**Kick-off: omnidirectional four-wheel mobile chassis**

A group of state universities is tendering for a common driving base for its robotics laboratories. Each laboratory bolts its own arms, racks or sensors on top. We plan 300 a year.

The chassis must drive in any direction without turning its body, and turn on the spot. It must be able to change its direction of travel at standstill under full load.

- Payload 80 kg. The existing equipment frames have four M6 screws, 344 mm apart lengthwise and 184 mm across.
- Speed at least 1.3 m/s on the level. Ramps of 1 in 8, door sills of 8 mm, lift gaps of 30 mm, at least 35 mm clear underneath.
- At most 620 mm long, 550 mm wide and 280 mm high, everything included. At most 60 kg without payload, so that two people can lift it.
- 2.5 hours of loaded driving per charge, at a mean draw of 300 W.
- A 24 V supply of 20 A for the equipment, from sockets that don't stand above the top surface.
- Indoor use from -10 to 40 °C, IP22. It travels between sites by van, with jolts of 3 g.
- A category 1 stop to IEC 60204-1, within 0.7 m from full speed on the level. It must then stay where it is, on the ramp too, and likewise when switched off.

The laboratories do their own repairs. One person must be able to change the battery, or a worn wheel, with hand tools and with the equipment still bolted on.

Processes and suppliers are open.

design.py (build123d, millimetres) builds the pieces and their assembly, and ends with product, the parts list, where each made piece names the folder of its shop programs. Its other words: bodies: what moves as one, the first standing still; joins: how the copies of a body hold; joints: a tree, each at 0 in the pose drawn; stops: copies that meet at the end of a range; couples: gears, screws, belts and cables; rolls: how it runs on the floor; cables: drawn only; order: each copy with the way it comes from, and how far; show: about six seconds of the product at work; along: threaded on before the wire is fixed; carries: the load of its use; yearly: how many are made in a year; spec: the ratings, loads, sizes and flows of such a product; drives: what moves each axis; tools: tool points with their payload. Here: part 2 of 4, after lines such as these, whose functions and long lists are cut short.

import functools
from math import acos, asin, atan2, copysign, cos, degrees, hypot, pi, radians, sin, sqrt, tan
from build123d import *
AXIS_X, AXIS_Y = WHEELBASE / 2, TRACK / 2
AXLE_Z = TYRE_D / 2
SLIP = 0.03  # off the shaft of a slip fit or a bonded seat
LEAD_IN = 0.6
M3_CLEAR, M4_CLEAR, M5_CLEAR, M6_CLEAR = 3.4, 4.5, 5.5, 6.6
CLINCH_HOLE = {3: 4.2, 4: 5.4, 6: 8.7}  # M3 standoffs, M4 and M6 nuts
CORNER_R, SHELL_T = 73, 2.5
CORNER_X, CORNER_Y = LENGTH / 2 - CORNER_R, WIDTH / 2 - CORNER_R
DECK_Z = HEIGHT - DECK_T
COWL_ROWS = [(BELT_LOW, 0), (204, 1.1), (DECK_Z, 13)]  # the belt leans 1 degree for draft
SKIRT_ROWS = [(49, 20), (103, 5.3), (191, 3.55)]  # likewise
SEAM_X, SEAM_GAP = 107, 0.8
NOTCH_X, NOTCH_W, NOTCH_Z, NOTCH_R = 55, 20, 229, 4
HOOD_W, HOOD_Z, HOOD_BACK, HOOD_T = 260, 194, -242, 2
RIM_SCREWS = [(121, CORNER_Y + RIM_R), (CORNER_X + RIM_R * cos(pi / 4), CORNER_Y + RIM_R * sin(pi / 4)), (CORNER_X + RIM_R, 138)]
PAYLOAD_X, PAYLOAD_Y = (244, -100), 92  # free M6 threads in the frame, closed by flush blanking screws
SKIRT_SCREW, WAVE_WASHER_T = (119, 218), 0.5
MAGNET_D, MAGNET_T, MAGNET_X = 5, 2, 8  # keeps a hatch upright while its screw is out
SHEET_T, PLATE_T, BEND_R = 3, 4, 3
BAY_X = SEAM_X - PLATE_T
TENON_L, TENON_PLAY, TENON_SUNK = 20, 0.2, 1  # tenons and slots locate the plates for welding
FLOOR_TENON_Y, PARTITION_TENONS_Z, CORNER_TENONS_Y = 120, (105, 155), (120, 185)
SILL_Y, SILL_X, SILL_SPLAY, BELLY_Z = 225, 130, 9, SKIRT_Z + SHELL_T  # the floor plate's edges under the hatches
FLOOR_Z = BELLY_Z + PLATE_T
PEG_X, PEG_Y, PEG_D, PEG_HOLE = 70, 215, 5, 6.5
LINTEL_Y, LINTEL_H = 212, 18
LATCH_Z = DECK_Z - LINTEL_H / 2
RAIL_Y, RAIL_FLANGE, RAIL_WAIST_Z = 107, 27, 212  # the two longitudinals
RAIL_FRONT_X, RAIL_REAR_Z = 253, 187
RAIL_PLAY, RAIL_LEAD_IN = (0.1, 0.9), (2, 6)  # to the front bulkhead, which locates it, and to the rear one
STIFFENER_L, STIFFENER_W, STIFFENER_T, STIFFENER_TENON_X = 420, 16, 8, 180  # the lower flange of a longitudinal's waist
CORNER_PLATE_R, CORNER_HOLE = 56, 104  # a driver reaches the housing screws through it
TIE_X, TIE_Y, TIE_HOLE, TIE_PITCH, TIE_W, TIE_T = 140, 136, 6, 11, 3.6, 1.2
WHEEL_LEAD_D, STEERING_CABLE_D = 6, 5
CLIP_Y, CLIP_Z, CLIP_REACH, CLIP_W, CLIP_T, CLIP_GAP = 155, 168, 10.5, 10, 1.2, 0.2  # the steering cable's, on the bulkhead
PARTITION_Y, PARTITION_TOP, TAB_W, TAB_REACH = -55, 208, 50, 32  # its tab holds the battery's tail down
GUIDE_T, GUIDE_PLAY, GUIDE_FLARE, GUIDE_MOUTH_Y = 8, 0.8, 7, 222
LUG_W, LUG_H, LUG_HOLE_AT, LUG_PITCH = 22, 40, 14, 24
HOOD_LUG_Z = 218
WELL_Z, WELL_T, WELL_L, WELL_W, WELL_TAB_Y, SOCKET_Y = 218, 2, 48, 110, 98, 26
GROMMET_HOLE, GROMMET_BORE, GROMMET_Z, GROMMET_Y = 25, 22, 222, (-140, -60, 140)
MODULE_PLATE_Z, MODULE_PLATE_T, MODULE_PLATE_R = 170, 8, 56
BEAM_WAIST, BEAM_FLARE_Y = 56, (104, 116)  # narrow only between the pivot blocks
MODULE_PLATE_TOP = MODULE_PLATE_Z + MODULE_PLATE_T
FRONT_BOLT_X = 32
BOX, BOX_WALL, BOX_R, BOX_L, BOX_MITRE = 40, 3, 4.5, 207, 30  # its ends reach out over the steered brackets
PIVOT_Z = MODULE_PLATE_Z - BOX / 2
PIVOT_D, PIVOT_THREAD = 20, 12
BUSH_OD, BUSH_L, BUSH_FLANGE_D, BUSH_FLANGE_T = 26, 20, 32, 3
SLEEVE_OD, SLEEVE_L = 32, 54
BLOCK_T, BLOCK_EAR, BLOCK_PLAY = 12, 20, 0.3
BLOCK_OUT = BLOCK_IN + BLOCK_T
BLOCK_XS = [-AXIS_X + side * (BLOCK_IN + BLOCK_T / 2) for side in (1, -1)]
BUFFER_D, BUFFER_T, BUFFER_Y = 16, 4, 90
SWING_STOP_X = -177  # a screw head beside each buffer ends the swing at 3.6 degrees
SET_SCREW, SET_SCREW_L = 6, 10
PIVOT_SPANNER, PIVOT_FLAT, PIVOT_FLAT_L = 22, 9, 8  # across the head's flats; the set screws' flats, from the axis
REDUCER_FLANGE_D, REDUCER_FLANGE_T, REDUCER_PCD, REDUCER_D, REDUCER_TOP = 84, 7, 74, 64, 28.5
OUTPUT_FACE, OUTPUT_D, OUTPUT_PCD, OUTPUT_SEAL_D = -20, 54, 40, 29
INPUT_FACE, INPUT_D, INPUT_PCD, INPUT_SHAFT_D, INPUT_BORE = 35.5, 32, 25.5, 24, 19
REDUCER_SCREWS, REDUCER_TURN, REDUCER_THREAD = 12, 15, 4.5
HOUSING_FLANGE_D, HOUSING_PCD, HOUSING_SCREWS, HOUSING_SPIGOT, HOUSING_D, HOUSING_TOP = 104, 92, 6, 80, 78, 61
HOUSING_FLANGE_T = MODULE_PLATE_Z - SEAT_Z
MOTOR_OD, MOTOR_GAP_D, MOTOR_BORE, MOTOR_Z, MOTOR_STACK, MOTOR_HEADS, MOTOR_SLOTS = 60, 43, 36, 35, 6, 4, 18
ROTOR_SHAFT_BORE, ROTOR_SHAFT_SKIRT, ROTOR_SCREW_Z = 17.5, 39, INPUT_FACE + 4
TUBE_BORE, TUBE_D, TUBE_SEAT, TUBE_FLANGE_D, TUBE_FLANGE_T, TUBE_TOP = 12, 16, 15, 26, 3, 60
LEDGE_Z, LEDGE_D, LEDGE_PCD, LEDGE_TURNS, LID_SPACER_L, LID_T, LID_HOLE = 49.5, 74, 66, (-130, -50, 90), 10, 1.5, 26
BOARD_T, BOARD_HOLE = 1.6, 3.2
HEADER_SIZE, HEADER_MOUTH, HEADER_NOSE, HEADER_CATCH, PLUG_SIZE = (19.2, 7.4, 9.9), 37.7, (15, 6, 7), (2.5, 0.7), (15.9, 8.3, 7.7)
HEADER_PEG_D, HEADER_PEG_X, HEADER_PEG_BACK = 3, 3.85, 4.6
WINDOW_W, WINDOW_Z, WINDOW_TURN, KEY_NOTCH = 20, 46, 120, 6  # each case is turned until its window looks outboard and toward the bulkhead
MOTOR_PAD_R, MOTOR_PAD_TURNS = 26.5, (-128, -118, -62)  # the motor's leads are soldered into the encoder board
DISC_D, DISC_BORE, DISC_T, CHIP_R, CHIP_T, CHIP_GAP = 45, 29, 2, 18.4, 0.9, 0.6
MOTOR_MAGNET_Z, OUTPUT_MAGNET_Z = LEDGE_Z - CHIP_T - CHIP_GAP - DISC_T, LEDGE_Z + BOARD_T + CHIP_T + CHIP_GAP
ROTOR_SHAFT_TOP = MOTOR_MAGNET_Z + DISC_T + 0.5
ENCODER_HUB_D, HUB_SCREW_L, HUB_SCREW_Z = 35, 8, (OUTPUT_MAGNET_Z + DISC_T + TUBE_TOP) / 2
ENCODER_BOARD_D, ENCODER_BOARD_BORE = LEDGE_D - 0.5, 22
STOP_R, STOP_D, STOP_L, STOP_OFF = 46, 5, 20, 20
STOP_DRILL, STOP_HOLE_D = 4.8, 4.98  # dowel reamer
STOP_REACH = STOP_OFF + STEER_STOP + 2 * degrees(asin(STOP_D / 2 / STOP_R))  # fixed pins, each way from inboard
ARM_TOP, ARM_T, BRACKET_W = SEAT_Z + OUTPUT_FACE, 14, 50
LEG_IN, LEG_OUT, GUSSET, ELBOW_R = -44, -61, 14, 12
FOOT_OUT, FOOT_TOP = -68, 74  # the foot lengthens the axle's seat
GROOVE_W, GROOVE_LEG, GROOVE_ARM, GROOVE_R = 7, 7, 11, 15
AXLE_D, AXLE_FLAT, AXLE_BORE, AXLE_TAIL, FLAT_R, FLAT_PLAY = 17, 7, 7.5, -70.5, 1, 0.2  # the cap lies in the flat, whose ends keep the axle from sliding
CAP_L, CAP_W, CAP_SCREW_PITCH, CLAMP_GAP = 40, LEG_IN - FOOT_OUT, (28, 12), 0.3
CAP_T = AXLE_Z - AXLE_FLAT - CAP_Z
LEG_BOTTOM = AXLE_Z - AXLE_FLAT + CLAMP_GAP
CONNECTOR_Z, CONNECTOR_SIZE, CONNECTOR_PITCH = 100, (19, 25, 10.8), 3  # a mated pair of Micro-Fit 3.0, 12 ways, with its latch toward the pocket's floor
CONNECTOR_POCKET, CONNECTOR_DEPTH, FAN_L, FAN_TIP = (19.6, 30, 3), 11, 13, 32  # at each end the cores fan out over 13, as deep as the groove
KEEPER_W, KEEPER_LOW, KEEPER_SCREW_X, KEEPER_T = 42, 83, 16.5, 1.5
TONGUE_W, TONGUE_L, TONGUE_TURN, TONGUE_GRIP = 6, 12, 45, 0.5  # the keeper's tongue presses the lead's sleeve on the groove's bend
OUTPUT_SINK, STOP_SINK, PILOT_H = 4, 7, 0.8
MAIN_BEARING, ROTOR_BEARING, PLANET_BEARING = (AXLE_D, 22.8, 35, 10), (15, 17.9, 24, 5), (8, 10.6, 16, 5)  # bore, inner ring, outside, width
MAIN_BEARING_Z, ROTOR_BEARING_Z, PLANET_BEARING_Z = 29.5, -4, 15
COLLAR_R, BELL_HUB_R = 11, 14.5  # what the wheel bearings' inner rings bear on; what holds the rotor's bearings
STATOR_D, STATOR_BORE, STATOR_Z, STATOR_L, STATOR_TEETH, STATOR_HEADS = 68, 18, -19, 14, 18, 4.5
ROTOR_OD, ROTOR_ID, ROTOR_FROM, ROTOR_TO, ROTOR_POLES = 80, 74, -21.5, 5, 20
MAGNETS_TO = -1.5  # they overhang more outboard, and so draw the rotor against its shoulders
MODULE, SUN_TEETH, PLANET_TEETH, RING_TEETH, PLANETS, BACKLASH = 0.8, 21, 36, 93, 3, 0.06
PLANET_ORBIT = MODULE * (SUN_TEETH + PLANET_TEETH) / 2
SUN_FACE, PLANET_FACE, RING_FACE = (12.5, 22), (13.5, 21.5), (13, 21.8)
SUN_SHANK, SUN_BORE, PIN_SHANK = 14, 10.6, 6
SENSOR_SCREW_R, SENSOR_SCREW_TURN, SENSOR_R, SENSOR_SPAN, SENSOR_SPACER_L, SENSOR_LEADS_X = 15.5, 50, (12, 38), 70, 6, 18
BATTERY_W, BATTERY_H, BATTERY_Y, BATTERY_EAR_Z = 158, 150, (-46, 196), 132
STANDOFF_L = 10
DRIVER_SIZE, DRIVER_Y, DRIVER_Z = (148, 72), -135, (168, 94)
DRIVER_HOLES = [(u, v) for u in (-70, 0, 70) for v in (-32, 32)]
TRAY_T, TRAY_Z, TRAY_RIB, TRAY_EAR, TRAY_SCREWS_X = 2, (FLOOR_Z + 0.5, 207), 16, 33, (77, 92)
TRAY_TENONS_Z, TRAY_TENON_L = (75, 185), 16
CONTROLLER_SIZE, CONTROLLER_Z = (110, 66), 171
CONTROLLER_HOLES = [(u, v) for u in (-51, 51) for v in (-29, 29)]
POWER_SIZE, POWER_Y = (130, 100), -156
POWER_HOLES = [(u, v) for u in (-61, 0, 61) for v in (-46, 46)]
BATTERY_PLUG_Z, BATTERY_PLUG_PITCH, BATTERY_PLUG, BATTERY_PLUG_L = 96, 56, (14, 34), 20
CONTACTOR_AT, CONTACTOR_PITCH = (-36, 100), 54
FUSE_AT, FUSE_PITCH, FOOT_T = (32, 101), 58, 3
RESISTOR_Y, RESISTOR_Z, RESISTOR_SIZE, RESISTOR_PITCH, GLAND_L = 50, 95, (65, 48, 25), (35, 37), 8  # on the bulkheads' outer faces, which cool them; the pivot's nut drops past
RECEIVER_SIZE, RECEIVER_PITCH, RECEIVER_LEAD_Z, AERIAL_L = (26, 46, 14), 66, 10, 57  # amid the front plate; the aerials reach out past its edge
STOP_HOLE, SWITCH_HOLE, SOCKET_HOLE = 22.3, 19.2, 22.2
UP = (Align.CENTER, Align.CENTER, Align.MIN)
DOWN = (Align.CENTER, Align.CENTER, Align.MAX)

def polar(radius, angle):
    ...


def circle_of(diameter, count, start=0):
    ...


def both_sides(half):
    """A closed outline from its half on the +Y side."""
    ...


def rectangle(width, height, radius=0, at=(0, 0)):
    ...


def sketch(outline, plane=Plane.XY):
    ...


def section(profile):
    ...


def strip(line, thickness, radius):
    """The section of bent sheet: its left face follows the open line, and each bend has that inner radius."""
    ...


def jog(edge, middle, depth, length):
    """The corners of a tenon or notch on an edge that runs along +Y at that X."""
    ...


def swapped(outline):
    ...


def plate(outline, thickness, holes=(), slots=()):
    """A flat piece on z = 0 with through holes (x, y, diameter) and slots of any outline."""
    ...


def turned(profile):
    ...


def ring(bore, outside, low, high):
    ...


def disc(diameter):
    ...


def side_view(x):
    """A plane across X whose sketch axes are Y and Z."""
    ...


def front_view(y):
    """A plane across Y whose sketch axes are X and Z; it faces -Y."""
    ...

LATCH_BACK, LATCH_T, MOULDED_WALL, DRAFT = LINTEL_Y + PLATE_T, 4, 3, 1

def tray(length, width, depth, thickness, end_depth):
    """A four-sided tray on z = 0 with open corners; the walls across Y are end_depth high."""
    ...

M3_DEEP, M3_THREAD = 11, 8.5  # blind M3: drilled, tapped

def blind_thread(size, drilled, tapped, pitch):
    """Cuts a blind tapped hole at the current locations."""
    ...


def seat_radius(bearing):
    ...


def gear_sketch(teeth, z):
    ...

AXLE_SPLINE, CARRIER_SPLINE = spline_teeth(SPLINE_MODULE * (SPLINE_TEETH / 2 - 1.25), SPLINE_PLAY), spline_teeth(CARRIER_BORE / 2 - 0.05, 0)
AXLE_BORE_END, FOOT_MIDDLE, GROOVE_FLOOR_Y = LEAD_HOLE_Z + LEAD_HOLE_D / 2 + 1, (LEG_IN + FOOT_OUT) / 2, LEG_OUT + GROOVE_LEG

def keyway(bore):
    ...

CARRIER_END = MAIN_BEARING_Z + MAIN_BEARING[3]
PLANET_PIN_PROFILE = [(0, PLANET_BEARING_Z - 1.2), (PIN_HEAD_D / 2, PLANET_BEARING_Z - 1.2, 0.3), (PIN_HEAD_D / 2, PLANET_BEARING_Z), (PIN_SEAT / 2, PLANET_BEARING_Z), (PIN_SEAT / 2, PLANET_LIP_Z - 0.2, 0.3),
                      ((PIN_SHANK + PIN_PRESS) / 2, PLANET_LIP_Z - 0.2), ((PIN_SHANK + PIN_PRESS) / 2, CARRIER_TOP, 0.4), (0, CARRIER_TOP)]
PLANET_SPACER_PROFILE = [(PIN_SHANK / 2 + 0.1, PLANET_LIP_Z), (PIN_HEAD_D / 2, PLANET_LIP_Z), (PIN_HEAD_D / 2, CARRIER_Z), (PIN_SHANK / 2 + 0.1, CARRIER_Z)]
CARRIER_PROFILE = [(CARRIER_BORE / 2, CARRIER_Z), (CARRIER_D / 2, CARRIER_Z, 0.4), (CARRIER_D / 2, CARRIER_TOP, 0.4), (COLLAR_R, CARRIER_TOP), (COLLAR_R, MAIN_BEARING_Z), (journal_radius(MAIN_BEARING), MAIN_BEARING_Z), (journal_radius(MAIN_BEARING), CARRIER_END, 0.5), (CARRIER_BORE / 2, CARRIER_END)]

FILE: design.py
PLANET_PLACES = circle_of(2 * PLANET_ORBIT, PLANETS, 60)


def make_planet_pin():
    """Pressed home, its head clamps the bearing's inner ring and the spacer to the carrier."""
    return turned(PLANET_PIN_PROFILE)


def make_planet_spacer():
    return turned(PLANET_SPACER_PROFILE)


def make_carrier():
    with BuildPart() as carrier:
        revolve(section(CARRIER_PROFILE), Axis.Z)
        extrude(gear_sketch(CARRIER_SPLINE, 0), CARRIER_END, dir=(0, 0, 1), mode=Mode.SUBTRACT)
        with Locations(*PLANET_PLACES):
            Hole(PIN_SHANK / 2)
    return carrier.part


BELL_SEAT_Z = ROTOR_BEARING_Z + 2 * ROTOR_BEARING[3]
BELL_PROFILE = [(seat_radius(ROTOR_BEARING), ROTOR_BEARING_Z, 0.4), (BELL_HUB_R, ROTOR_BEARING_Z, 0.3), (BELL_HUB_R, 1.5), ((ROTOR_ID - SLIP) / 2, 1.5, 0.5), ((ROTOR_ID - SLIP) / 2, ROTOR_TO), (ROTOR_OD / 2 - 0.5, ROTOR_TO), (ROTOR_OD / 2 - 0.5, ROTOR_TO + 2, 0.3), (BELL_HUB_R, ROTOR_TO + 2),
                (BELL_HUB_R, SUN_FACE[0], 0.3), (SUN_SHANK / 2, SUN_FACE[0], 0.4), (SUN_SHANK / 2, BELL_SEAT_Z + 0.5), (10.8, BELL_SEAT_Z + 0.5), (10.8, BELL_SEAT_Z), (seat_radius(ROTOR_BEARING), BELL_SEAT_Z)]


def make_rotor_bell():
    return turned(BELL_PROFILE)


SENSOR_SCREWS = [polar(SENSOR_SCREW_R, side * SENSOR_SCREW_TURN) for side in (-1, 1)]
STATOR_YOKE_R, STATOR_SHOE_R, STATOR_TOOTH_W = 20, 32, 4


def make_hub_stator():
    with BuildPart() as stator:
        with BuildSketch(Plane.XY.offset(STATOR_Z)):
            Circle(STATOR_D / 2)
            Circle(STATOR_SHOE_R, mode=Mode.SUBTRACT)
            with PolarLocations(STATOR_D / 2, STATOR_TEETH, 180 / STATOR_TEETH):
                Rectangle(6, 2, mode=Mode.SUBTRACT)
            with PolarLocations((STATOR_YOKE_R + STATOR_SHOE_R) / 2, STATOR_TEETH):
                Rectangle(STATOR_SHOE_R - STATOR_YOKE_R + 1, STATOR_TOOTH_W)
            Circle(STATOR_YOKE_R)
            Circle(STATOR_BORE / 2, mode=Mode.SUBTRACT)
            with Locations(*SENSOR_SCREWS):
                Circle(1.5, mode=Mode.SUBTRACT)
        extrude(amount=STATOR_L)
        extrude(sketch(keyway(STATOR_BORE), Plane.XY.offset(STATOR_Z)), STATOR_L, mode=Mode.SUBTRACT)
    return stator.part


def windings(inner, outer, tooth, count, low, stack, heads):
    """Coils round the teeth of a stack, joined by the ring of their end connections."""
    with BuildPart() as coils:
        with BuildSketch(Plane.XY.offset(low - heads)):
            with PolarLocations(0, count):
                Polygon(*both_sides([(inner, inner * tan(pi / count) - 0.3), (outer, outer * tan(pi / count) - 0.8)])[::-1], align=None)
        extrude(amount=stack + 2 * heads, dir=(0, 0, 1))
        with Locations((0, 0, low)), PolarLocations((inner + outer) / 2, count):
            Box(outer - inner + 2, tooth, stack, align=UP, mode=Mode.SUBTRACT)
        add(ring(2 * inner + 2, 2 * inner + 5, low - heads + 0.5, low - 1))
    return coils.part


def make_hub_windings():
    return windings(STATOR_YOKE_R + 0.3, STATOR_SHOE_R - 1, STATOR_TOOTH_W, STATOR_TEETH, STATOR_Z, STATOR_L, STATOR_HEADS)


def make_hub_rotor():
    with BuildPart() as rotor:
        with BuildSketch(Plane.XY.offset(ROTOR_FROM)):
            Circle(ROTOR_ID / 2)
            Circle(STATOR_D / 2 + 0.5, mode=Mode.SUBTRACT)
            with PolarLocations(ROTOR_ID / 2, ROTOR_POLES):
                Rectangle(8, 1.5, mode=Mode.SUBTRACT)
        extrude(amount=MAGNETS_TO - ROTOR_FROM)
        add(ring(ROTOR_ID, ROTOR_OD, ROTOR_FROM, ROTOR_TO))
    return rotor.part


def make_hub_encoder_board():
    """A curved board beside the windings; its linear Hall sensors read the rotor's overhanging magnets. Its leads are soldered in from the stator's side, away from the turning cover."""
    with BuildPart() as board:
        revolve(sketch(rectangle(SENSOR_R[1] - SENSOR_R[0], BOARD_T, 0, (sum(SENSOR_R) / 2, BOARD_T / 2)), Plane.XZ.rotated((0, 0, -SENSOR_SPAN))), Axis.Z, 2 * SENSOR_SPAN)
        with Locations(*SENSOR_SCREWS):
            Hole(BOARD_HOLE / 2)
        extrude(sketch(SENSOR_NOTCH), BOARD_T, mode=Mode.SUBTRACT)
    return board.part


SENSOR_NOTCH = rectangle(7, 8, 2, (SENSOR_R[0], 0))


# ---- Steering actuator
HOUSING_PROFILE = [(REDUCER_D / 2, 0, 0.6), (HOUSING_FLANGE_D / 2, 0, 0.5), (HOUSING_FLANGE_D / 2, HOUSING_FLANGE_T, 0.5), ((HOUSING_SPIGOT - SLIP) / 2, HOUSING_FLANGE_T), ((HOUSING_SPIGOT - SLIP) / 2, HOUSING_FLANGE_T + MODULE_PLATE_T),
                   (HOUSING_D / 2, HOUSING_FLANGE_T + MODULE_PLATE_T + 2), (HOUSING_D / 2, HOUSING_TOP, 0.3), (LEDGE_D / 2, HOUSING_TOP, 0.3), (LEDGE_D / 2, LEDGE_Z), ((MOTOR_OD + 0.04) / 2, LEDGE_Z, 0.4), ((MOTOR_OD + 0.04) / 2, MOTOR_Z),
                   (MOTOR_OD / 2 - 1.2, MOTOR_Z), (MOTOR_OD / 2 - 1.2, MOTOR_Z - 2), (REDUCER_D / 2, MOTOR_Z - 2)]
REDUCER_HOLES = circle_of(REDUCER_PCD, REDUCER_SCREWS, REDUCER_TURN)
OUTPUT_THREADS = circle_of(OUTPUT_PCD, REDUCER_SCREWS)
OUTPUT_HOLES = [(x, y) for x, y in OUTPUT_THREADS if abs(x) > GROOVE_W]  # two threads lie over the lead's groove
INPUT_HOLES = circle_of(INPUT_PCD, 3)
HOUSING_HOLES = circle_of(HOUSING_PCD, HOUSING_SCREWS)
LEDGE_HOLES = [polar(LEDGE_PCD / 2, turn) for turn in LEDGE_TURNS]
MOTOR_PADS = [polar(MOTOR_PAD_R, turn) for turn in MOTOR_PAD_TURNS]
FIXED_STOPS = [polar(STOP_R, -90 + side * STOP_REACH) for side in (-1, 1)]
STOP_HOLES = [polar(STOP_R, -90 + side * STOP_REACH + hand * WINDOW_TURN) for side in (-1, 1) for hand in (-1, 1)]  # a pair for each hand of corner
KEY_NOTCH_Z = HUB_SCREW_Z - KEY_NOTCH / 2
MOVING_STOPS = [polar(STOP_R, -90 + side * STOP_OFF) for side in (-1, 1)]


def make_steering_housing():
    with BuildPart() as housing:
        revolve(section(HOUSING_PROFILE), Axis.Z)
        with Locations(*[(x, y, HOUSING_FLANGE_T) for x, y in HOUSING_HOLES]):
            Hole(5 / 2, HOUSING_FLANGE_T)
        with Locations(*[(x, y, HOUSING_FLANGE_T) for x, y in STOP_HOLES]):
            Hole(STOP_HOLE_D / 2, HOUSING_FLANGE_T)
        with Locations(Rot(180, 0, 0)), Locations(*REDUCER_HOLES):
            blind_thread(3, M3_DEEP, M3_THREAD, 0.5)
        with Locations(*[(x, y, LEDGE_Z) for x, y in LEDGE_HOLES]):
            blind_thread(3, M3_DEEP, M3_THREAD, 0.5)
        with Locations((0, -HOUSING_D / 2, WINDOW_Z)):  # for the socket
            Box(WINDOW_W, MOTOR_OD, HOUSING_TOP - WINDOW_Z, align=UP, mode=Mode.SUBTRACT)
        with Locations((HOUSING_D / 2, 0, KEY_NOTCH_Z)):  # for a key to the encoder hub's screw
            Box(MOTOR_OD, KEY_NOTCH, HOUSING_TOP - KEY_NOTCH_Z, align=UP, mode=Mode.SUBTRACT)
    return housing.part


ROTOR_SHAFT_PROFILE = [(ROTOR_SHAFT_BORE / 2, INPUT_FACE), (INPUT_D / 2 + 0.01, INPUT_FACE), (INPUT_D / 2 + 0.01, INPUT_FACE - 3, 0.4), (ROTOR_SHAFT_SKIRT / 2, INPUT_FACE - 3, 0.3), (ROTOR_SHAFT_SKIRT / 2, MOTOR_Z), ((MOTOR_BORE - SLIP) / 2, MOTOR_Z), ((MOTOR_BORE - SLIP) / 2, MOTOR_MAGNET_Z, 0.3),
                       ((DISC_BORE - SLIP) / 2, MOTOR_MAGNET_Z), ((DISC_BORE - SLIP) / 2, ROTOR_SHAFT_TOP, 0.3), (ROTOR_SHAFT_BORE / 2, ROTOR_SHAFT_TOP, 0.3)]
M3_SINK = 6  # ISO 4762 head


def make_rotor_shaft():
    """Its screws go in before the disc, which keeps them captive and leaves room for their key."""
    with BuildPart() as shaft:
        revolve(section(ROTOR_SHAFT_PROFILE), Axis.Z)
        with Locations(*[(x, y, ROTOR_SHAFT_TOP) for x, y in INPUT_HOLES]):
            CounterBoreHole(M3_CLEAR / 2, M3_SINK / 2, ROTOR_SHAFT_TOP - ROTOR_SCREW_Z, ROTOR_SHAFT_TOP - INPUT_FACE)
    return shaft.part


TUBE_FOOT = OUTPUT_FACE - TUBE_FLANGE_T
CABLE_TUBE_PROFILE = [(TUBE_BORE / 2, TUBE_FOOT, 2), ((TUBE_FLANGE_D - SLIP) / 2, TUBE_FOOT, 0.4), ((TUBE_FLANGE_D - SLIP) / 2, OUTPUT_FACE - 1.5), (TUBE_D / 2, OUTPUT_FACE - 1.5), (TUBE_D / 2, OUTPUT_MAGNET_Z),
                      ((TUBE_SEAT - SLIP) / 2, OUTPUT_MAGNET_Z), ((TUBE_SEAT - SLIP) / 2, TUBE_TOP, 0.3), (TUBE_BORE / 2, TUBE_TOP, 0.8)]


def make_cable_tube():
    """Lines the spinning bore, and carries the encoder hub. Its flange is bonded on the floor of the bracket's pocket, which holds it square."""
    return turned(CABLE_TUBE_PROFILE)


ENCODER_HUB_PROFILE = [(TUBE_SEAT / 2, OUTPUT_MAGNET_Z), ((DISC_BORE - SLIP) / 2, OUTPUT_MAGNET_Z, 0.3), ((DISC_BORE - SLIP) / 2, OUTPUT_MAGNET_Z + DISC_T), (ENCODER_HUB_D / 2, OUTPUT_MAGNET_Z + DISC_T),
                       (ENCODER_HUB_D / 2, TUBE_TOP, 0.3), (TUBE_SEAT / 2, TUBE_TOP)]


def make_encoder_hub():
    """Carries the output's disc. It sits on the tube's shoulder with one set screw, so the actuator comes apart."""
    with BuildPart() as hub:
        revolve(section(ENCODER_HUB_PROFILE), Axis.Z)
        with Locations(side_view(ENCODER_HUB_D / 2) * Pos(0, HUB_SCREW_Z)):
            Hole(3 / 2, ENCODER_HUB_D / 2)
    return hub.part


LID_HOLES = [(0, 0, LID_HOLE), *[(x, y, M3_CLEAR) for x, y in LEDGE_HOLES]]


def make_steering_lid():
    return plate(disc(HOUSING_D), LID_T, LID_HOLES)


def make_steering_encoder_board():
    return plate(disc(ENCODER_BOARD_D), BOARD_T, [(0, 0, ENCODER_BOARD_BORE), *[(x, y, BOARD_HOLE) for x, y in LEDGE_HOLES], *[(side * HEADER_PEG_X, HEADER_PEG_BACK - HEADER_MOUTH, HEADER_PEG_D) for side in (-1, 1)]])


def make_reducer_housing():
    with BuildPart() as case:
        add(turned([(INPUT_SHAFT_D / 2 + 0.45, REDUCER_TOP), (REDUCER_D / 2, REDUCER_TOP, 0.8), (REDUCER_D / 2, 0), (REDUCER_FLANGE_D / 2, 0), (REDUCER_FLANGE_D / 2, -REDUCER_FLANGE_T), (REDUCER_D / 2, -REDUCER_FLANGE_T), (REDUCER_D / 2, OUTPUT_FACE + 1, 0.8),
                    (OUTPUT_D / 2 + 0.45, OUTPUT_FACE + 1), (OUTPUT_D / 2 + 0.45, -2), (INPUT_SHAFT_D / 2 + 0.45, -2)]))
        with Locations(*REDUCER_HOLES):
            Hole(3.5 / 2)
    return case.part


def make_reducer_output():
    with BuildPart() as output:
        add(turned([(INPUT_SHAFT_D / 2 + 0.45, -2.3), (OUTPUT_D / 2, -2.3, 0.5), (OUTPUT_D / 2, OUTPUT_FACE, 0.5), (OUTPUT_SEAL_D / 2, OUTPUT_FACE), (OUTPUT_SEAL_D / 2, OUTPUT_FACE + 1), (INPUT_SHAFT_D / 2 + 0.45, OUTPUT_FACE + 1)]))
        with Locations(*[(x, y, OUTPUT_FACE) for x, y in OUTPUT_THREADS]):
            Cylinder(1.5, REDUCER_THREAD, align=UP, mode=Mode.SUBTRACT)
    return output.part


def make_reducer_input():
    with BuildPart() as shaft:
        add(turned([(INPUT_BORE / 2, OUTPUT_FACE - 1), (INPUT_SHAFT_D / 2, OUTPUT_FACE - 1, 0.5), (INPUT_SHAFT_D / 2, REDUCER_TOP + 0.4), (INPUT_D / 2, REDUCER_TOP + 0.4), (INPUT_D / 2, INPUT_FACE), (INPUT_BORE / 2, INPUT_FACE)]))
        with Locations(*[(x, y, INPUT_FACE) for x, y in circle_of(INPUT_PCD, 6)]):
            Hole(1.5, REDUCER_THREAD)
    return shaft.part


MOTOR_YOKE_R, MOTOR_TOOTH_W = 28, 3.2


def make_steering_stator():
    with BuildPart() as stator:
        with BuildSketch(Plane.XY.offset(MOTOR_Z)):
            Circle(MOTOR_OD / 2)
            Circle(MOTOR_YOKE_R, mode=Mode.SUBTRACT)
            with PolarLocations(MOTOR_GAP_D / 2, MOTOR_SLOTS):
                Rectangle(MOTOR_YOKE_R + 0.5 - MOTOR_GAP_D / 2, MOTOR_TOOTH_W, align=(Align.MIN, Align.CENTER))
        extrude(amount=MOTOR_STACK)
    return stator.part


def make_steering_windings():
    return windings(MOTOR_GAP_D / 2 + 0.7, MOTOR_YOKE_R - 0.5, MOTOR_TOOTH_W, MOTOR_SLOTS, MOTOR_Z, MOTOR_STACK, MOTOR_HEADS)


def make_steering_rotor():
    return ring(MOTOR_BORE, MOTOR_GAP_D - 1.2, MOTOR_Z, MOTOR_Z + MOTOR_STACK)


def make_encoder_magnet():
    """Its poles face up."""
    return ring(DISC_BORE, DISC_D, 0, DISC_T)


def make_steering_socket():
    """Its mouth is z = 0, and its catch is on top, +Y."""
    (width, height, depth), (catch, barb) = HEADER_SIZE, HEADER_CATCH
    with BuildPart() as socket:
        Box(width, height, depth, align=DOWN)
        Box(HEADER_NOSE[0] + 0.1, HEADER_NOSE[1] + 0.1, HEADER_NOSE[2] + 0.1, align=DOWN, mode=Mode.SUBTRACT)
        extrude(sketch([(height / 2, 0), (height / 2, -catch), (height / 2 + barb, -catch)], Plane.YZ), 1.5, both=True)
    return socket.part


def make_steering_plug():
    (_, height, length), roof, hook = PLUG_SIZE, HEADER_SIZE[1] / 2, -HEADER_CATCH[0] - 0.05
    under, top = roof + HEADER_CATCH[1] + 0.1, roof + HEADER_CATCH[1] + 1.1
    latch = [(top, hook - 2), (top, length + 2), (under, length + 2), (under, length), (height / 2, length), (height / 2, length - 1.5), (under, length - 1.5), (under, hook), (roof + 0.1, hook), (roof + 0.1, hook - 0.5), (under, hook - 2)]
    with BuildPart() as plug:
        Box(*PLUG_SIZE, align=UP)
        Box(*HEADER_NOSE, align=DOWN)
        extrude(sketch(latch, Plane.YZ), 2, both=True)
    return plug.part


# ---- Wheel bracket
ARM_UNDER = ARM_TOP - ARM_T
BRACKET_SECTION = [(BRACKET_W / 2, ARM_TOP), (LEG_OUT, ARM_TOP, ELBOW_R), (LEG_OUT, FOOT_TOP + LEG_OUT - FOOT_OUT, 4), (FOOT_OUT, FOOT_TOP, 4), (FOOT_OUT, LEG_BOTTOM), (LEG_IN, LEG_BOTTOM),
                   (LEG_IN, ARM_UNDER - GUSSET, 4), (LEG_IN + GUSSET, ARM_UNDER, 4), (BRACKET_W / 2, ARM_UNDER)]
GROOVE_FLOOR = [(BRACKET_W / 2 + 5, ARM_TOP - GROOVE_ARM), (GROOVE_FLOOR_Y, ARM_TOP - GROOVE_ARM, GROOVE_R), (GROOVE_FLOOR_Y, AXLE_Z)]
ARM_END = [(BRACKET_W / 2, FOOT_OUT - 1), (BRACKET_W / 2, BRACKET_W / 2, BRACKET_W / 2), (-BRACKET_W / 2, BRACKET_W / 2, BRACKET_W / 2), (-BRACKET_W / 2, FOOT_OUT - 1)]
AXLE_SEAT_W = AXLE_D + 0.04
AXLE_SEAT = rectangle(AXLE_SEAT_W, 30, AXLE_SEAT_W / 2, (0, AXLE_Z + AXLE_D / 2 - 15))
FAN_SIDE = [(CONNECTOR_POCKET[0] / 2, side * (CONNECTOR_POCKET[1] / 2 + 1), 6) for side in (-1, 1)]
FAN_OUTLINE = [*FAN_SIDE, (0, FAN_TIP, GROOVE_W / 2), *[(-x, -z, radius) for x, z, radius in FAN_SIDE], (0, -FAN_TIP, GROOVE_W / 2)]
CAP_SCREWS = [(x, y) for x, y, _ in rectangle(*CAP_SCREW_PITCH)]
KEEPER_SCREWS = [(side * KEEPER_SCREW_X, CONNECTOR_Z) for side in (-1, 1)]
M5_DEEP, M5_THREAD = 19, 15
PILOT_D = OUTPUT_SEAL_D - SLIP  # enters the recess in the reducer's output


def make_wheel_bracket():
    pocket = front_view(LEG_OUT).shift_origin((0, LEG_OUT, CONNECTOR_Z))
    with BuildPart() as bracket:
        extrude(sketch(BRACKET_SECTION, Plane.YZ), BRACKET_W / 2, both=True)
        extrude(sketch(ARM_END), ARM_TOP, mode=Mode.INTERSECT)
        revolve(section([(0, ARM_TOP), (PILOT_D / 2, ARM_TOP), (PILOT_D / 2, ARM_TOP + PILOT_H, 0.3), (0, ARM_TOP + PILOT_H)]), Axis.Z)
        extrude(sketch([*GROOVE_FLOOR, (FOOT_OUT - 5, AXLE_Z), (FOOT_OUT - 5, ARM_TOP + 5), (GROOVE_FLOOR[0][0], ARM_TOP + 5)], Plane.YZ), GROOVE_W / 2, both=True, mode=Mode.SUBTRACT)
        extrude(sketch(AXLE_SEAT, front_view(FOOT_MIDDLE)), CAP_W / 2, both=True, mode=Mode.SUBTRACT)
        extrude(sketch(FAN_OUTLINE, pocket), GROOVE_LEG, both=True, mode=Mode.SUBTRACT)
        extrude(sketch(rectangle(*CONNECTOR_POCKET), pocket), -CONNECTOR_DEPTH, mode=Mode.SUBTRACT)
        with Locations((0, 0, ARM_TOP)):
            Hole(TUBE_FLANGE_D / 2, TUBE_FLANGE_T)
            with Locations(*MOVING_STOPS):
                Hole(STOP_DRILL / 2, STOP_SINK + 1)
                Hole(STOP_HOLE_D / 2, STOP_SINK)
        with Locations(Location((0, 0, ARM_UNDER), (180, 0, 0))), Locations(*OUTPUT_HOLES):
            CounterBoreHole(M3_CLEAR / 2, M3_SINK / 2, OUTPUT_SINK, ARM_T)
        with Locations(Location((0, FOOT_MIDDLE, LEG_BOTTOM), (180, 0, 0))), Locations(*CAP_SCREWS):
            blind_thread(5, M5_DEEP, M5_THREAD, 0.8)
        with Locations(*[front_view(LEG_OUT) * Pos(x, z) for x, z in KEEPER_SCREWS]):
            blind_thread(3, M3_DEEP, M3_THREAD, 0.5)
    return bracket.part


def make_axle_cap():
    with BuildPart() as cap:
        extrude(sketch(rectangle(CAP_W, CAP_T, FLAT_R, (0, CAP_T / 2)), Plane.YZ), CAP_L / 2, both=True)
        with Locations(*CAP_SCREWS):
            Hole(M5_CLEAR / 2)
    return cap.part


# The keeper's Y is up and its Z inboard, from the leg's face
TONGUE_REACH = GROOVE_R + WHEEL_LEAD_D - TONGUE_GRIP  # from the centre of the groove's bend
TONGUE_Z = ARM_TOP - GROOVE_ARM - GROOVE_R + (TONGUE_REACH - (GROOVE_LEG + GROOVE_R) * cos(radians(TONGUE_TURN))) / sin(radians(TONGUE_TURN))
TONGUE_LINE = [(KEEPER_LOW, 0), (TONGUE_Z, 0), (TONGUE_Z + TONGUE_L * cos(radians(TONGUE_TURN)), -TONGUE_L * sin(radians(TONGUE_TURN)))]
KEEPER_TOP = TONGUE_Z - 2
KEEPER_OUTLINE = rectangle(KEEPER_W, KEEPER_TOP - KEEPER_LOW, 4, (0, (KEEPER_TOP + KEEPER_LOW) / 2))
KEEPER_HOLES = [(x, z, M3_CLEAR) for x, z in KEEPER_SCREWS]


def make_cable_keeper():
    with BuildPart() as keeper:
        add(plate(KEEPER_OUTLINE, KEEPER_T, KEEPER_HOLES))
        extrude(sketch(strip(TONGUE_LINE[::-1], KEEPER_T, KEEPER_T), Plane.YZ), TONGUE_W / 2, both=True)
    return keeper.part


# ---- Welded frame
SLOT_L, SLOT_W, TENON_H = TENON_L + TENON_PLAY, PLATE_T + TENON_PLAY, PLATE_T - TENON_SUNK
CORNER_PLATE_Z = DECK_Z - SHELL_T - PLATE_T
TOP_NOTCHES = [*[jog(DECK_Z, y, CORNER_PLATE_Z - DECK_Z, SLOT_L) for y in CORNER_TENONS_Y], jog(DECK_Z, LINTEL_Y + PLATE_T / 2, -LINTEL_H / 2, SLOT_W)]  # corner plate and lintel rest on their floors

BULKHEAD_OUTLINE = swapped(both_sides([*jog(FLOOR_Z, FLOOR_TENON_Y, -TENON_H, TENON_L), (FLOOR_Z, SILL_Y), (SKIRT_ROWS[1][0], 238, 10), (COWL_ROWS[1][0], 239, 10), (DECK_Z, 227, 2), *sum(TOP_NOTCHES, [])[::-1],
                                       (DECK_Z, RAIL_Y), (RAIL_WAIST_Z, RAIL_Y), (RAIL_WAIST_Z, RAIL_Y - RAIL_FLANGE - 1, 4), (DECK_Z, RAIL_Y - RAIL_FLANGE - 1)]))
BULKHEAD_HOLES = [(y, GROMMET_Z, GROMMET_HOLE) for y in GROMMET_Y]
BULKHEAD_SLOTS = [rectangle(SLOT_W, SLOT_L, 0, at) for at in [*[(PARTITION_Y + PLATE_T / 2, z) for z in PARTITION_TENONS_Z], (BATTERY_Y[1] - PLATE_T / 2, BATTERY_EAR_Z)]]
RESISTOR_HOLES = [(u, v) for u, v, _ in rectangle(*RESISTOR_PITCH)]
BULKHEAD_THREADS = [*[(RESISTOR_Y + u, RESISTOR_Z + v, 4) for u, v in RESISTOR_HOLES], *[(side * CLIP_Y, CLIP_Z, 4) for side in (-1, 1)]]
FLOOR_X = SEAM_X + PLATE_T
FLOOR_END = both_sides([(SILL_X, SILL_Y, 2), (SILL_X, SILL_Y - SILL_SPLAY, 2), (FLOOR_X, SILL_Y - SILL_SPLAY - SILL_X + FLOOR_X, 6)])
FLOOR_OUTLINE = [*FLOOR_END, *[(-x, -y, radius) for x, y, radius in FLOOR_END]]
FLOOR_HOLES = [*[(u, POWER_Y + v, CLINCH_HOLE[3]) for u, v in POWER_HOLES], *[(x, y, PEG_HOLE) for x, y, _ in rectangle(2 * PEG_X, 2 * PEG_Y)]]
FLOOR_THREADS = [(x, y, 4) for x, y, _ in rectangle(2 * SKIRT_SCREW[0], 2 * SKIRT_SCREW[1])]
FLOOR_SLOTS = [rectangle(SLOT_W, SLOT_L, 0, (x, y)) for x, y, _ in rectangle(BAY_X + SEAM_X, 2 * FLOOR_TENON_Y)]
CONTROLLER_POSTS = [(u, CONTROLLER_Z + v) for u, v in CONTROLLER_HOLES]
SOCKET_SCREWS, *SWITCHGEAR_SCREWS = [[(x, z + side * pitch / 2) for side in (-1, 1)] for (x, z), pitch in [((0, BATTERY_PLUG_Z), BATTERY_PLUG_PITCH), (CONTACTOR_AT, CONTACTOR_PITCH), (FUSE_AT, FUSE_PITCH)]]
SWITCHGEAR_SCREWS = sum(SWITCHGEAR_SCREWS, [])
TAB_Z = FLOOR_Z + BATTERY_H + 1
TAB_LINE = [(FLOOR_Z, PLATE_T), (TAB_Z + PLATE_T, PLATE_T), (TAB_Z + PLATE_T, PLATE_T - TAB_REACH)]
TAB_ROOT = TAB_Z - PLATE_T - 2
PARTITION_JOGS = sorted([*[jog(BAY_X, z, TENON_H, TENON_L) for z in PARTITION_TENONS_Z], *[jog(BAY_X, z, -TRAY_T - 0.3, TRAY_TENON_L + 0.6) for z in TRAY_TENONS_Z]])  # its own tenons, and notches for the trays'
PARTITION_SIDE = [(FLOOR_Z, BAY_X), *swapped(sum(PARTITION_JOGS, [])), (PARTITION_TOP - 8, BAY_X), (PARTITION_TOP, BAY_X - 8), (PARTITION_TOP, TAB_W / 2 + PLATE_T), (TAB_ROOT, TAB_W / 2 + PLATE_T), (TAB_ROOT, TAB_W / 2)]
PARTITION_HOLES = [*[(x, z, CLINCH_HOLE[3]) for x, z in CONTROLLER_POSTS], *[(x, z, 4) for x, z in SOCKET_SCREWS + SWITCHGEAR_SCREWS]]
PARTITION_CUT = rectangle(BATTERY_PLUG[0] + 5, BATTERY_PLUG[1] + 5, 1, (0, BATTERY_PLUG_Z))
LINTEL_OUTLINE = swapped(both_sides([(DECK_Z - LINTEL_H, BAY_X), (DECK_Z - LINTEL_H / 2, BAY_X), (DECK_Z - LINTEL_H / 2, BAY_X + TENON_H), (DECK_Z, BAY_X + TENON_H)]))
LINTEL_HOLES = [(side * x, LATCH_Z, 4) for side in (-1, 1) for x in (NOTCH_X, *TRAY_SCREWS_X)]
LUG_OUTLINE = [(0, -LUG_H / 2), (LUG_W, -LUG_H / 2, 4), (LUG_W, LUG_H / 2, 4), (0, LUG_H / 2), *jog(0, 0, -TENON_H, TENON_L)[::-1]]
LUG_HOLES = [(LUG_HOLE_AT, side * LUG_PITCH / 2, 4) for side in (-1, 1)]
CORNER_PLATE_OUTLINE = [(SEAM_X, RAIL_Y), (-HOOD_BACK - 2, RAIL_Y), (-HOOD_BACK - 2, HOOD_W / 2 + 1, 2), (CORNER_X + CORNER_PLATE_R, HOOD_W / 2 + 1, 2), (CORNER_X + CORNER_PLATE_R, CORNER_Y + CORNER_PLATE_R, CORNER_PLATE_R), (SEAM_X, CORNER_Y + CORNER_PLATE_R),
                        *sum([jog(SEAM_X, y, -TENON_H, TENON_L) for y in CORNER_TENONS_Y], [])[::-1]]
CORNER_PLATE_OPENINGS = [(AXIS_X, AXIS_Y, CORNER_HOLE), *[(TIE_X, TIE_Y + side * TIE_PITCH / 2, TIE_HOLE) for side in (-1, 1)]]
CORNER_PLATE_THREADS = [(x, y, 4) for x, y in RIM_SCREWS]  # cut in the welded frame, from the deck's pattern
GUIDE_X, GUIDE_BACK = BATTERY_W / 2 + GUIDE_PLAY, PARTITION_Y + PLATE_T
GUIDE_OUTLINE = [(GUIDE_X, GUIDE_BACK, 2), (BAY_X, GUIDE_BACK), (BAY_X, GUIDE_MOUTH_Y), (GUIDE_X + GUIDE_FLARE, GUIDE_MOUTH_Y, 2), (GUIDE_X, BATTERY_Y[1] + 2, 10)]


def make_bulkhead():
    return plate(BULKHEAD_OUTLINE, PLATE_T, BULKHEAD_HOLES + BULKHEAD_THREADS, BULKHEAD_SLOTS)


def make_floor_plate():
    """Runs out flat to both hatches, so the battery slides in without a step."""
    return plate(FLOOR_OUTLINE, PLATE_T, FLOOR_HOLES + FLOOR_THREADS, FLOOR_SLOTS)


def make_partition():
    with BuildPart() as partition:
        add(plate(swapped(both_sides(PARTITION_SIDE)), PLATE_T, PARTITION_HOLES, [PARTITION_CUT]))
        extrude(sketch(strip([(TAB_ROOT, PLATE_T), *TAB_LINE[1:]], PLATE_T, PLATE_T), Plane.YZ), TAB_W / 2, both=True)
    return partition.part


def make_lintel():
    return plate(LINTEL_OUTLINE, PLATE_T, LINTEL_HOLES)


def make_lug():
    return plate(LUG_OUTLINE, PLATE_T, LUG_HOLES)


def make_corner_plate():
    return plate(CORNER_PLATE_OUTLINE, PLATE_T, CORNER_PLATE_OPENINGS + CORNER_PLATE_THREADS)


def make_battery_guide():
    """Lies against a bulkhead. It centres the battery before that reaches the lugs, and leads its plug into the socket."""
    return plate(GUIDE_OUTLINE, GUIDE_T)


RAIL_JAWS = (SEAM_X + RAIL_PLAY[0], -SEAM_X - RAIL_PLAY[1])  # the ends of the cut-out that straddles both bulkheads
RAIL_FEET = [(RAIL_JAWS[0], RAIL_FRONT_X, MODULE_PLATE_TOP, [AXIS_X - FRONT_BOLT_X, AXIS_X + FRONT_BOLT_X]), (HOOD_BACK, RAIL_JAWS[1], RAIL_REAR_Z, [BLOCK_XS[0], SWING_STOP_X, BLOCK_XS[1]])]  # from, to, underside, nuts
RAIL_NOTCH = jog(HOOD_BACK, HOOD_LUG_Z, PLATE_T, SLOT_L)  # for a lug's tenon
RAIL_LEAD_INS = [[(jaw, under + SHEET_T + BEND_R + RAIL_LEAD_IN[1]), (jaw + side * RAIL_LEAD_IN[0], under + SHEET_T + BEND_R)] for side, jaw, (_, _, under, _) in zip((1, -1), RAIL_JAWS, RAIL_FEET)]
RAIL_SLOTS = [rectangle(SLOT_L, STIFFENER_T + TENON_PLAY, 0, (side * STIFFENER_TENON_X, RAIL_WAIST_Z + STIFFENER_T / 2)) for side in (-1, 1)]  # for the stiffener's tenons
STIFFENER_Y = RAIL_Y - SHEET_T
STIFFENER_OUTLINE = swapped(both_sides([*jog(STIFFENER_Y, STIFFENER_TENON_X, SHEET_T - TENON_SUNK, TENON_L), (STIFFENER_Y, STIFFENER_L / 2), (STIFFENER_Y - STIFFENER_W, STIFFENER_L / 2, 4)]))


def make_left_longitudinal():
    """A channel that drops into both bulkheads; its lower flanges carry the front plate and the pivot blocks."""
    edge = RAIL_Y - RAIL_FLANGE
    with BuildPart() as rail:
        extrude(sketch(strip([(edge, DECK_Z), (RAIL_Y, DECK_Z), (RAIL_Y, RAIL_WAIST_Z)], SHEET_T, BEND_R), side_view(HOOD_BACK)), RAIL_FRONT_X - HOOD_BACK)
        for start, end, under, nuts in RAIL_FEET:
            extrude(sketch(strip([(RAIL_Y, RAIL_WAIST_Z), (RAIL_Y, under), (edge, under)], SHEET_T, BEND_R), side_view(start)), end - start)
            with Locations(*[(x, PAYLOAD_Y - 1, under + SHEET_T) for x in nuts]):
                Hole(CLINCH_HOLE[6] / 2, SHEET_T)
        with Locations(*[(x, PAYLOAD_Y, DECK_Z) for x in PAYLOAD_X]):
            Hole(CLINCH_HOLE[6] / 2, SHEET_T)
        for opening in [RAIL_NOTCH, *RAIL_SLOTS]:
            extrude(sketch(opening, front_view(RAIL_Y)), SHEET_T, mode=Mode.SUBTRACT)
        for (jaw, high), (mouth, low) in RAIL_LEAD_INS:
            extrude(sketch([(jaw, high), (mouth, low), (mouth, MODULE_PLATE_Z), (jaw, MODULE_PLATE_Z)], front_view(RAIL_Y)), RAIL_FLANGE, mode=Mode.SUBTRACT)
    return rail.part


def make_right_longitudinal():
    with BuildPart() as rail:
        add(mirror(make_left_longitudinal(), Plane.XZ, mode=Mode.PRIVATE))
    return rail.part


def make_stiffener():
    """Welded along the inside of a longitudinal's web. It makes a channel of the waist over the bay, and runs on through both bulkheads into the deep ends."""
    return plate(STIFFENER_OUTLINE, STIFFENER_T)


WELL_DEPTH, WELL_TAB_Z = DECK_Z - WELL_Z, DECK_Z - SHEET_T - WELL_Z
WELL_LINE = [(WELL_TAB_Y, WELL_TAB_Z - WELL_T), (WELL_W / 2, WELL_TAB_Z - WELL_T), (WELL_W / 2, 0), (-WELL_W / 2, 0), (-WELL_W / 2, WELL_TAB_Z - WELL_T), (-WELL_TAB_Y, WELL_TAB_Z - WELL_T)]


def make_socket_well():
    with BuildPart() as well:
        add(tray(WELL_L, WELL_W, WELL_DEPTH, WELL_T, WELL_DEPTH / 2))
        extrude(sketch(strip(WELL_LINE, WELL_T, WELL_T), Plane.YZ), WELL_L / 2 - 2 * WELL_T, both=True)
        with Locations(*[(0, side * SOCKET_Y, WELL_T) for side in (-1, 1)]):
            Hole(SOCKET_HOLE / 2, WELL_T)
    return well.part


# ---- Driver trays
TRAY_LINE = [(BAY_X, GUIDE_BACK), (BAY_X, -LATCH_BACK - TRAY_T), (BAY_X - TRAY_EAR, -LATCH_BACK - TRAY_T)]
TRAY_BEND_X, TRAY_BEND_Y, TRAY_BEND_TOP, TRAY_BACK = BAY_X - 2 * TRAY_T, TRAY_T - LATCH_BACK, DECK_Z - LINTEL_H - 2, PARTITION_Y - 0.5
TRAY_TENONS = [[(TRAY_BACK, z - TRAY_TENON_L / 2), (GUIDE_BACK, z - TRAY_TENON_L / 2, 2), (GUIDE_BACK, z + TRAY_TENON_L / 2, 2), (TRAY_BACK, z + TRAY_TENON_L / 2)] for z in TRAY_TENONS_Z]
TRAY_WEB = [(TRAY_BEND_Y, TRAY_Z[0]), (TRAY_BACK, TRAY_Z[0], 3), *sum(TRAY_TENONS, []), (TRAY_BACK, TRAY_Z[1], 3), (TRAY_BEND_Y + 35, TRAY_Z[1], 5), (TRAY_BEND_Y + 15, TRAY_BEND_TOP, 5), (TRAY_BEND_Y, TRAY_BEND_TOP)]
TRAY_FLANGE = [(TRAY_BEND_X, TRAY_BEND_TOP), (TRAY_BEND_X - 1, TRAY_BEND_TOP + 2), (TRAY_BEND_X - 1, DECK_Z - 2, 3), (BAY_X - TRAY_EAR, DECK_Z - 2, 3), (BAY_X - TRAY_EAR, TRAY_BEND_TOP, 3),
               (BAY_X - TRAY_RIB, TRAY_Z[1], 5), (BAY_X - TRAY_RIB, TRAY_Z[0], 3), (TRAY_BEND_X, TRAY_Z[0])]
DRIVER_POSTS = [(DRIVER_Y + u, z + v) for z in DRIVER_Z for u, v in DRIVER_HOLES]


def make_front_driver_tray():
    """Takes two driver boards on the bench. It slides in along the bulkhead until its tenons are in the partition, and is screwed to the lintel from the hatch."""
    bend = [(BAY_X, TRAY_BEND_Y + 1), TRAY_LINE[1], (TRAY_BEND_X - 1, TRAY_LINE[1][1])]
    with BuildPart() as piece:
        add(side_view(BAY_X - TRAY_T) * plate(TRAY_WEB, TRAY_T, [(y, z, CLINCH_HOLE[3]) for y, z in DRIVER_POSTS]))
        extrude(sketch(strip(bend, TRAY_T, TRAY_T), Plane.XY.offset(TRAY_Z[0])), TRAY_BEND_TOP - TRAY_Z[0])
        add(front_view(-LATCH_BACK) * plate(TRAY_FLANGE, TRAY_T, [(x, LATCH_Z, M5_CLEAR) for x in TRAY_SCREWS_X]))
    return piece.part


def make_rear_driver_tray():
    with BuildPart() as piece:
        add(mirror(make_front_driver_tray(), Plane.YZ, mode=Mode.PRIVATE))
    return piece.part


# ---- Front plate and rear beam
BOLT_Y = PAYLOAD_Y - 1
FRONT_PLATE_OUTLINE = rectangle(2 * MODULE_PLATE_R, 2 * (AXIS_Y + MODULE_PLATE_R), MODULE_PLATE_R)
BEAM_PLATE_SIDE = [(BEAM_WAIST / 2, BEAM_FLARE_Y[0], 10), (MODULE_PLATE_R, BEAM_FLARE_Y[1], 15), (MODULE_PLATE_R, AXIS_Y + MODULE_PLATE_R, MODULE_PLATE_R)]
BEAM_PLATE_OUTLINE = both_sides([*BEAM_PLATE_SIDE, *[(-x, y, radius) for x, y, radius in BEAM_PLATE_SIDE[::-1]]])
MODULE_BORES = [(0, side * AXIS_Y, HOUSING_SPIGOT) for side in (-1, 1)]
MODULE_BOLTS = [(x, side * AXIS_Y + y, M5_CLEAR) for side in (-1, 1) for x, y in HOUSING_HOLES]
FRONT_BOLTS = [(sx * FRONT_BOLT_X, sy * BOLT_Y, M6_CLEAR) for sy in (-1, 1) for sx in (-1, 1)]
RECEIVER_THREADS = [(0, side * RECEIVER_PITCH / 2, 3) for side in (-1, 1)]  # tapped through, so the plate fits any way round


def make_front_plate():
    return plate(FRONT_PLATE_OUTLINE, MODULE_PLATE_T, MODULE_BORES + MODULE_BOLTS + FRONT_BOLTS + RECEIVER_THREADS)


def make_beam_plate():
    return plate(BEAM_PLATE_OUTLINE, MODULE_PLATE_T, MODULE_BORES + MODULE_BOLTS)


SLEEVE_HOLE = SLEEVE_OD + 0.2


def make_beam_box():
    with BuildPart() as box:
        extrude(sketch(rectangle(BOX, BOX, BOX_R), Plane.XZ), BOX_L, both=True)
        extrude(sketch(rectangle(BOX - 2 * BOX_WALL, BOX - 2 * BOX_WALL, BOX_R - BOX_WALL), Plane.XZ), BOX_L, both=True, mode=Mode.SUBTRACT)
        extrude(sketch(swapped(both_sides([(z, BOX_L / 2 + z * tan(radians(BOX_MITRE))) for z in (-BOX, BOX)])), Plane.YZ), BOX, both=True, mode=Mode.INTERSECT)
        Cylinder(SLEEVE_HOLE / 2, 2 * BOX, rotation=(0, 90, 0), mode=Mode.SUBTRACT)
    return box.part


SLEEVE_PROFILE = [(BUSH_OD / 2, -SLEEVE_L / 2, 0.6), (SLEEVE_OD / 2, -SLEEVE_L / 2, 0.5), (SLEEVE_OD / 2, SLEEVE_L / 2, 0.5), (BUSH_OD / 2, SLEEVE_L / 2, 0.6)]


def make_beam_sleeve():
    return turned(SLEEVE_PROFILE)


BLOCK_TOP = RAIL_REAR_Z - PIVOT_Z
BLOCK_OUTLINE = swapped(both_sides([(-PIVOT_D, 16, 20), (BLOCK_TOP - BLOCK_EAR, BOLT_Y - 16, 8), (BLOCK_TOP - BLOCK_EAR, BOLT_Y + 10, 2), (BLOCK_TOP, BOLT_Y + 10)]))


def make_pivot_block():
    with BuildPart() as block:
        add(plate(BLOCK_OUTLINE, BLOCK_T, [(0, 0, PIVOT_D)]))
        Cone(PIVOT_D / 2 + LEAD_IN, PIVOT_D / 2, LEAD_IN, align=UP, mode=Mode.SUBTRACT)
        with Locations(*[Location((side * BOLT_Y, BLOCK_TOP, BLOCK_T / 2), (-90, 0, 0)) for side in (-1, 1)]):
            Hole(M6_CLEAR / 2, BLOCK_EAR)
        with Locations(Location((0, -PIVOT_D, BLOCK_T / 2), (90, 0, 0))):
            Hole(SET_SCREW / 2, PIVOT_D)
    return block.part


PIVOT_SHOULDER, PIVOT_END, PIVOT_HEAD_D, PIVOT_HEAD_T = 2 * BLOCK_OUT + 0.5, 2 * BLOCK_OUT + 24, 26, 5
PIVOT_RUNOUT, PIVOT_WASHER_T = 3.5, 6
PIVOT_PIN_PROFILE = [(0, -PIVOT_HEAD_T), (PIVOT_HEAD_D / 2, -PIVOT_HEAD_T, 0.5), (PIVOT_HEAD_D / 2, 0), ((PIVOT_D - SLIP) / 2, 0), ((PIVOT_D - SLIP) / 2, PIVOT_SHOULDER, 1), (PIVOT_THREAD / 2, PIVOT_SHOULDER), (PIVOT_THREAD / 2, PIVOT_END, 1.2), (0, PIVOT_END)]


PIVOT_FLATS_Z = (BLOCK_T / 2, 2 * BLOCK_OUT - BLOCK_T / 2)


def make_pivot_pin():
    """A spanner holds its head against the nut, which seats on the shoulder and leaves the bushes their end play. A set screw in each block bears on a flat, where its mark can't score the bushes."""
    with BuildPart() as pin:
        revolve(section(PIVOT_PIN_PROFILE), Axis.Z)
        with GridLocations(PIVOT_SPANNER + PIVOT_HEAD_D, 0, 2, 1):
            Box(PIVOT_HEAD_D, PIVOT_HEAD_D, PIVOT_HEAD_T, align=DOWN, mode=Mode.SUBTRACT)
        with Locations(*[(0, -PIVOT_FLAT - PIVOT_D / 2, z) for z in PIVOT_FLATS_Z]):
            Box(PIVOT_D, PIVOT_D, PIVOT_FLAT_L, mode=Mode.SUBTRACT)
    return pin.part


# ---- Boards
def board(size, holes):
    return plate(rectangle(*size, 2), BOARD_T, [(u, v, BOARD_HOLE) for u, v in holes])


def make_driver_board():
    return board(DRIVER_SIZE, DRIVER_HOLES)


def make_controller_board():
    return board(CONTROLLER_SIZE, CONTROLLER_HOLES)


def make_power_board():
    return board(POWER_SIZE, POWER_HOLES)


# ---- Standard parts
def hexagon(across, low, high):
    return Solid.extrude(sketch(circle_of(across / cos(pi / 6), 6), Plane.XY.offset(low)), (0, 0, high - low))


def screw(size, length, head, key, socket_depth):
    top = max(p[1] for p in head)
    with BuildPart() as piece:
        revolve(section([(0, -length), (size / 2, -length, 0.1 * size), *head, (0, top)]), Axis.Z)
        add(hexagon(key, top - socket_depth, top), mode=Mode.SUBTRACT)
    return piece.part


def make_cap_screw(size, length):
    head, key = {3: (5.5, 2.5), 4: (7, 3), 5: (8.5, 4), 6: (10, 5)}[size]
    return screw(size, length, [(size / 2, 0), (head / 2, 0), (head / 2, size, 0.1 * size)], key, 0.55 * size)


def make_button_screw(size, length):
    head, height = {3: 5.7, 4: 7.6, 6: 10.5}[size], 0.55 * size
    return screw(size, length, [(size / 2, 0), (head / 2, 0), (head / 2, 0.15 * height), (0.42 * head, 0.55 * height), (0.3 * head, 0.87 * height), (0.22 * head, height)], {3: 2, 4: 2.5, 6: 4}[size], 0.6 * height)


def make_countersunk_screw(size, length):
    return screw(size, length, [(size / 2, -0.62 * size), (1.12 * size, 0)], 2.5, 1.8)


def make_set_screw(size, length):
    return screw(size, length, [(size / 2, 0)], size / 2, 0.65 * size)


def make_bearing_inner(bearing):  # balls and seals go with the outer ring
    return ring(bearing[0], bearing[1], 0, bearing[3])


def make_bearing_outer(bearing):
    bore, inner, outside, width = bearing
    return turned([(inner / 2 + 0.1, 0), (outside / 2, 0, 0.3), (outside / 2, width, 0.3), (inner / 2 + 0.1, width)])


def make_clinch_nut(size):
    body, height = {4: (7.9, 2), 6: (11, 4)}[size]
    return turned([(size / 2, -0.9), (CLINCH_HOLE[size] / 2, -0.9), (CLINCH_HOLE[size] / 2, 0), (body / 2, 0), (body / 2, height), (size / 2, height)])


def make_wave_washer():
    return ring(4.3, 9, 0, WAVE_WASHER_T)


def make_standoff():
    return ring(3, CLINCH_HOLE[3], 0, STANDOFF_L)


SPACER_STUD, SPACER_THREAD = 7, 5


def make_spacer(length):
    with BuildPart() as spacer:
        add(hexagon(5, 0, length))
        Cylinder(1.5, SPACER_STUD, align=DOWN)
        with Locations((0, 0, length)):
            Hole(1.5, SPACER_THREAD)
    return spacer.part


def make_magnet():
    return turned([(0, 0), (MAGNET_D / 2, 0, 0.2), (MAGNET_D / 2, MAGNET_T, 0.2), (0, MAGNET_T)])


def make_dowel():
    return turned([(0, 0), (STOP_D / 2, 0, 0.3), (STOP_D / 2, STOP_L, 0.3), (0, STOP_L)])


def make_nut(size, across, height, collar=0):
    with BuildPart() as nut:
        add(hexagon(across, 0, height))
        Cylinder(across * 0.45, height + collar, align=UP)
        Hole(size / 2)
    return nut.part


def make_bush():
    end = BUSH_FLANGE_T - BUSH_L
    return turned([(PIVOT_D / 2, BUSH_FLANGE_T, 0.6), (BUSH_FLANGE_D / 2, BUSH_FLANGE_T, 0.6), (BUSH_FLANGE_D / 2, 0), (BUSH_OD / 2, 0), (BUSH_OD / 2, end, 0.6), (PIVOT_D / 2, end, 0.6)])


def make_buffer():
    return turned([(0, 0), (BUFFER_D / 2, 0), (BUFFER_D / 2, -BUFFER_T, 0.5), (0, -BUFFER_T)])


def make_grommet():
    hole = GROMMET_HOLE / 2 - 0.1
    with BuildPart() as grommet:
        revolve(section([(GROMMET_BORE / 2, -2.6), (hole - 0.4, -2.6), (hole + 0.5, -0.1), (hole, -0.1), (hole, PLATE_T), (hole + 2, PLATE_T), (hole + 2, PLATE_T + 1.5, 0.6), (GROMMET_BORE / 2, PLATE_T + 1.5, 0.8)]), Axis.Z)
        with Locations((0, 0, PLATE_T)), PolarLocations(hole, 8):  # slits between its fingers
            Box(6, 1.5, 10, align=DOWN, mode=Mode.SUBTRACT)
    return grommet.part
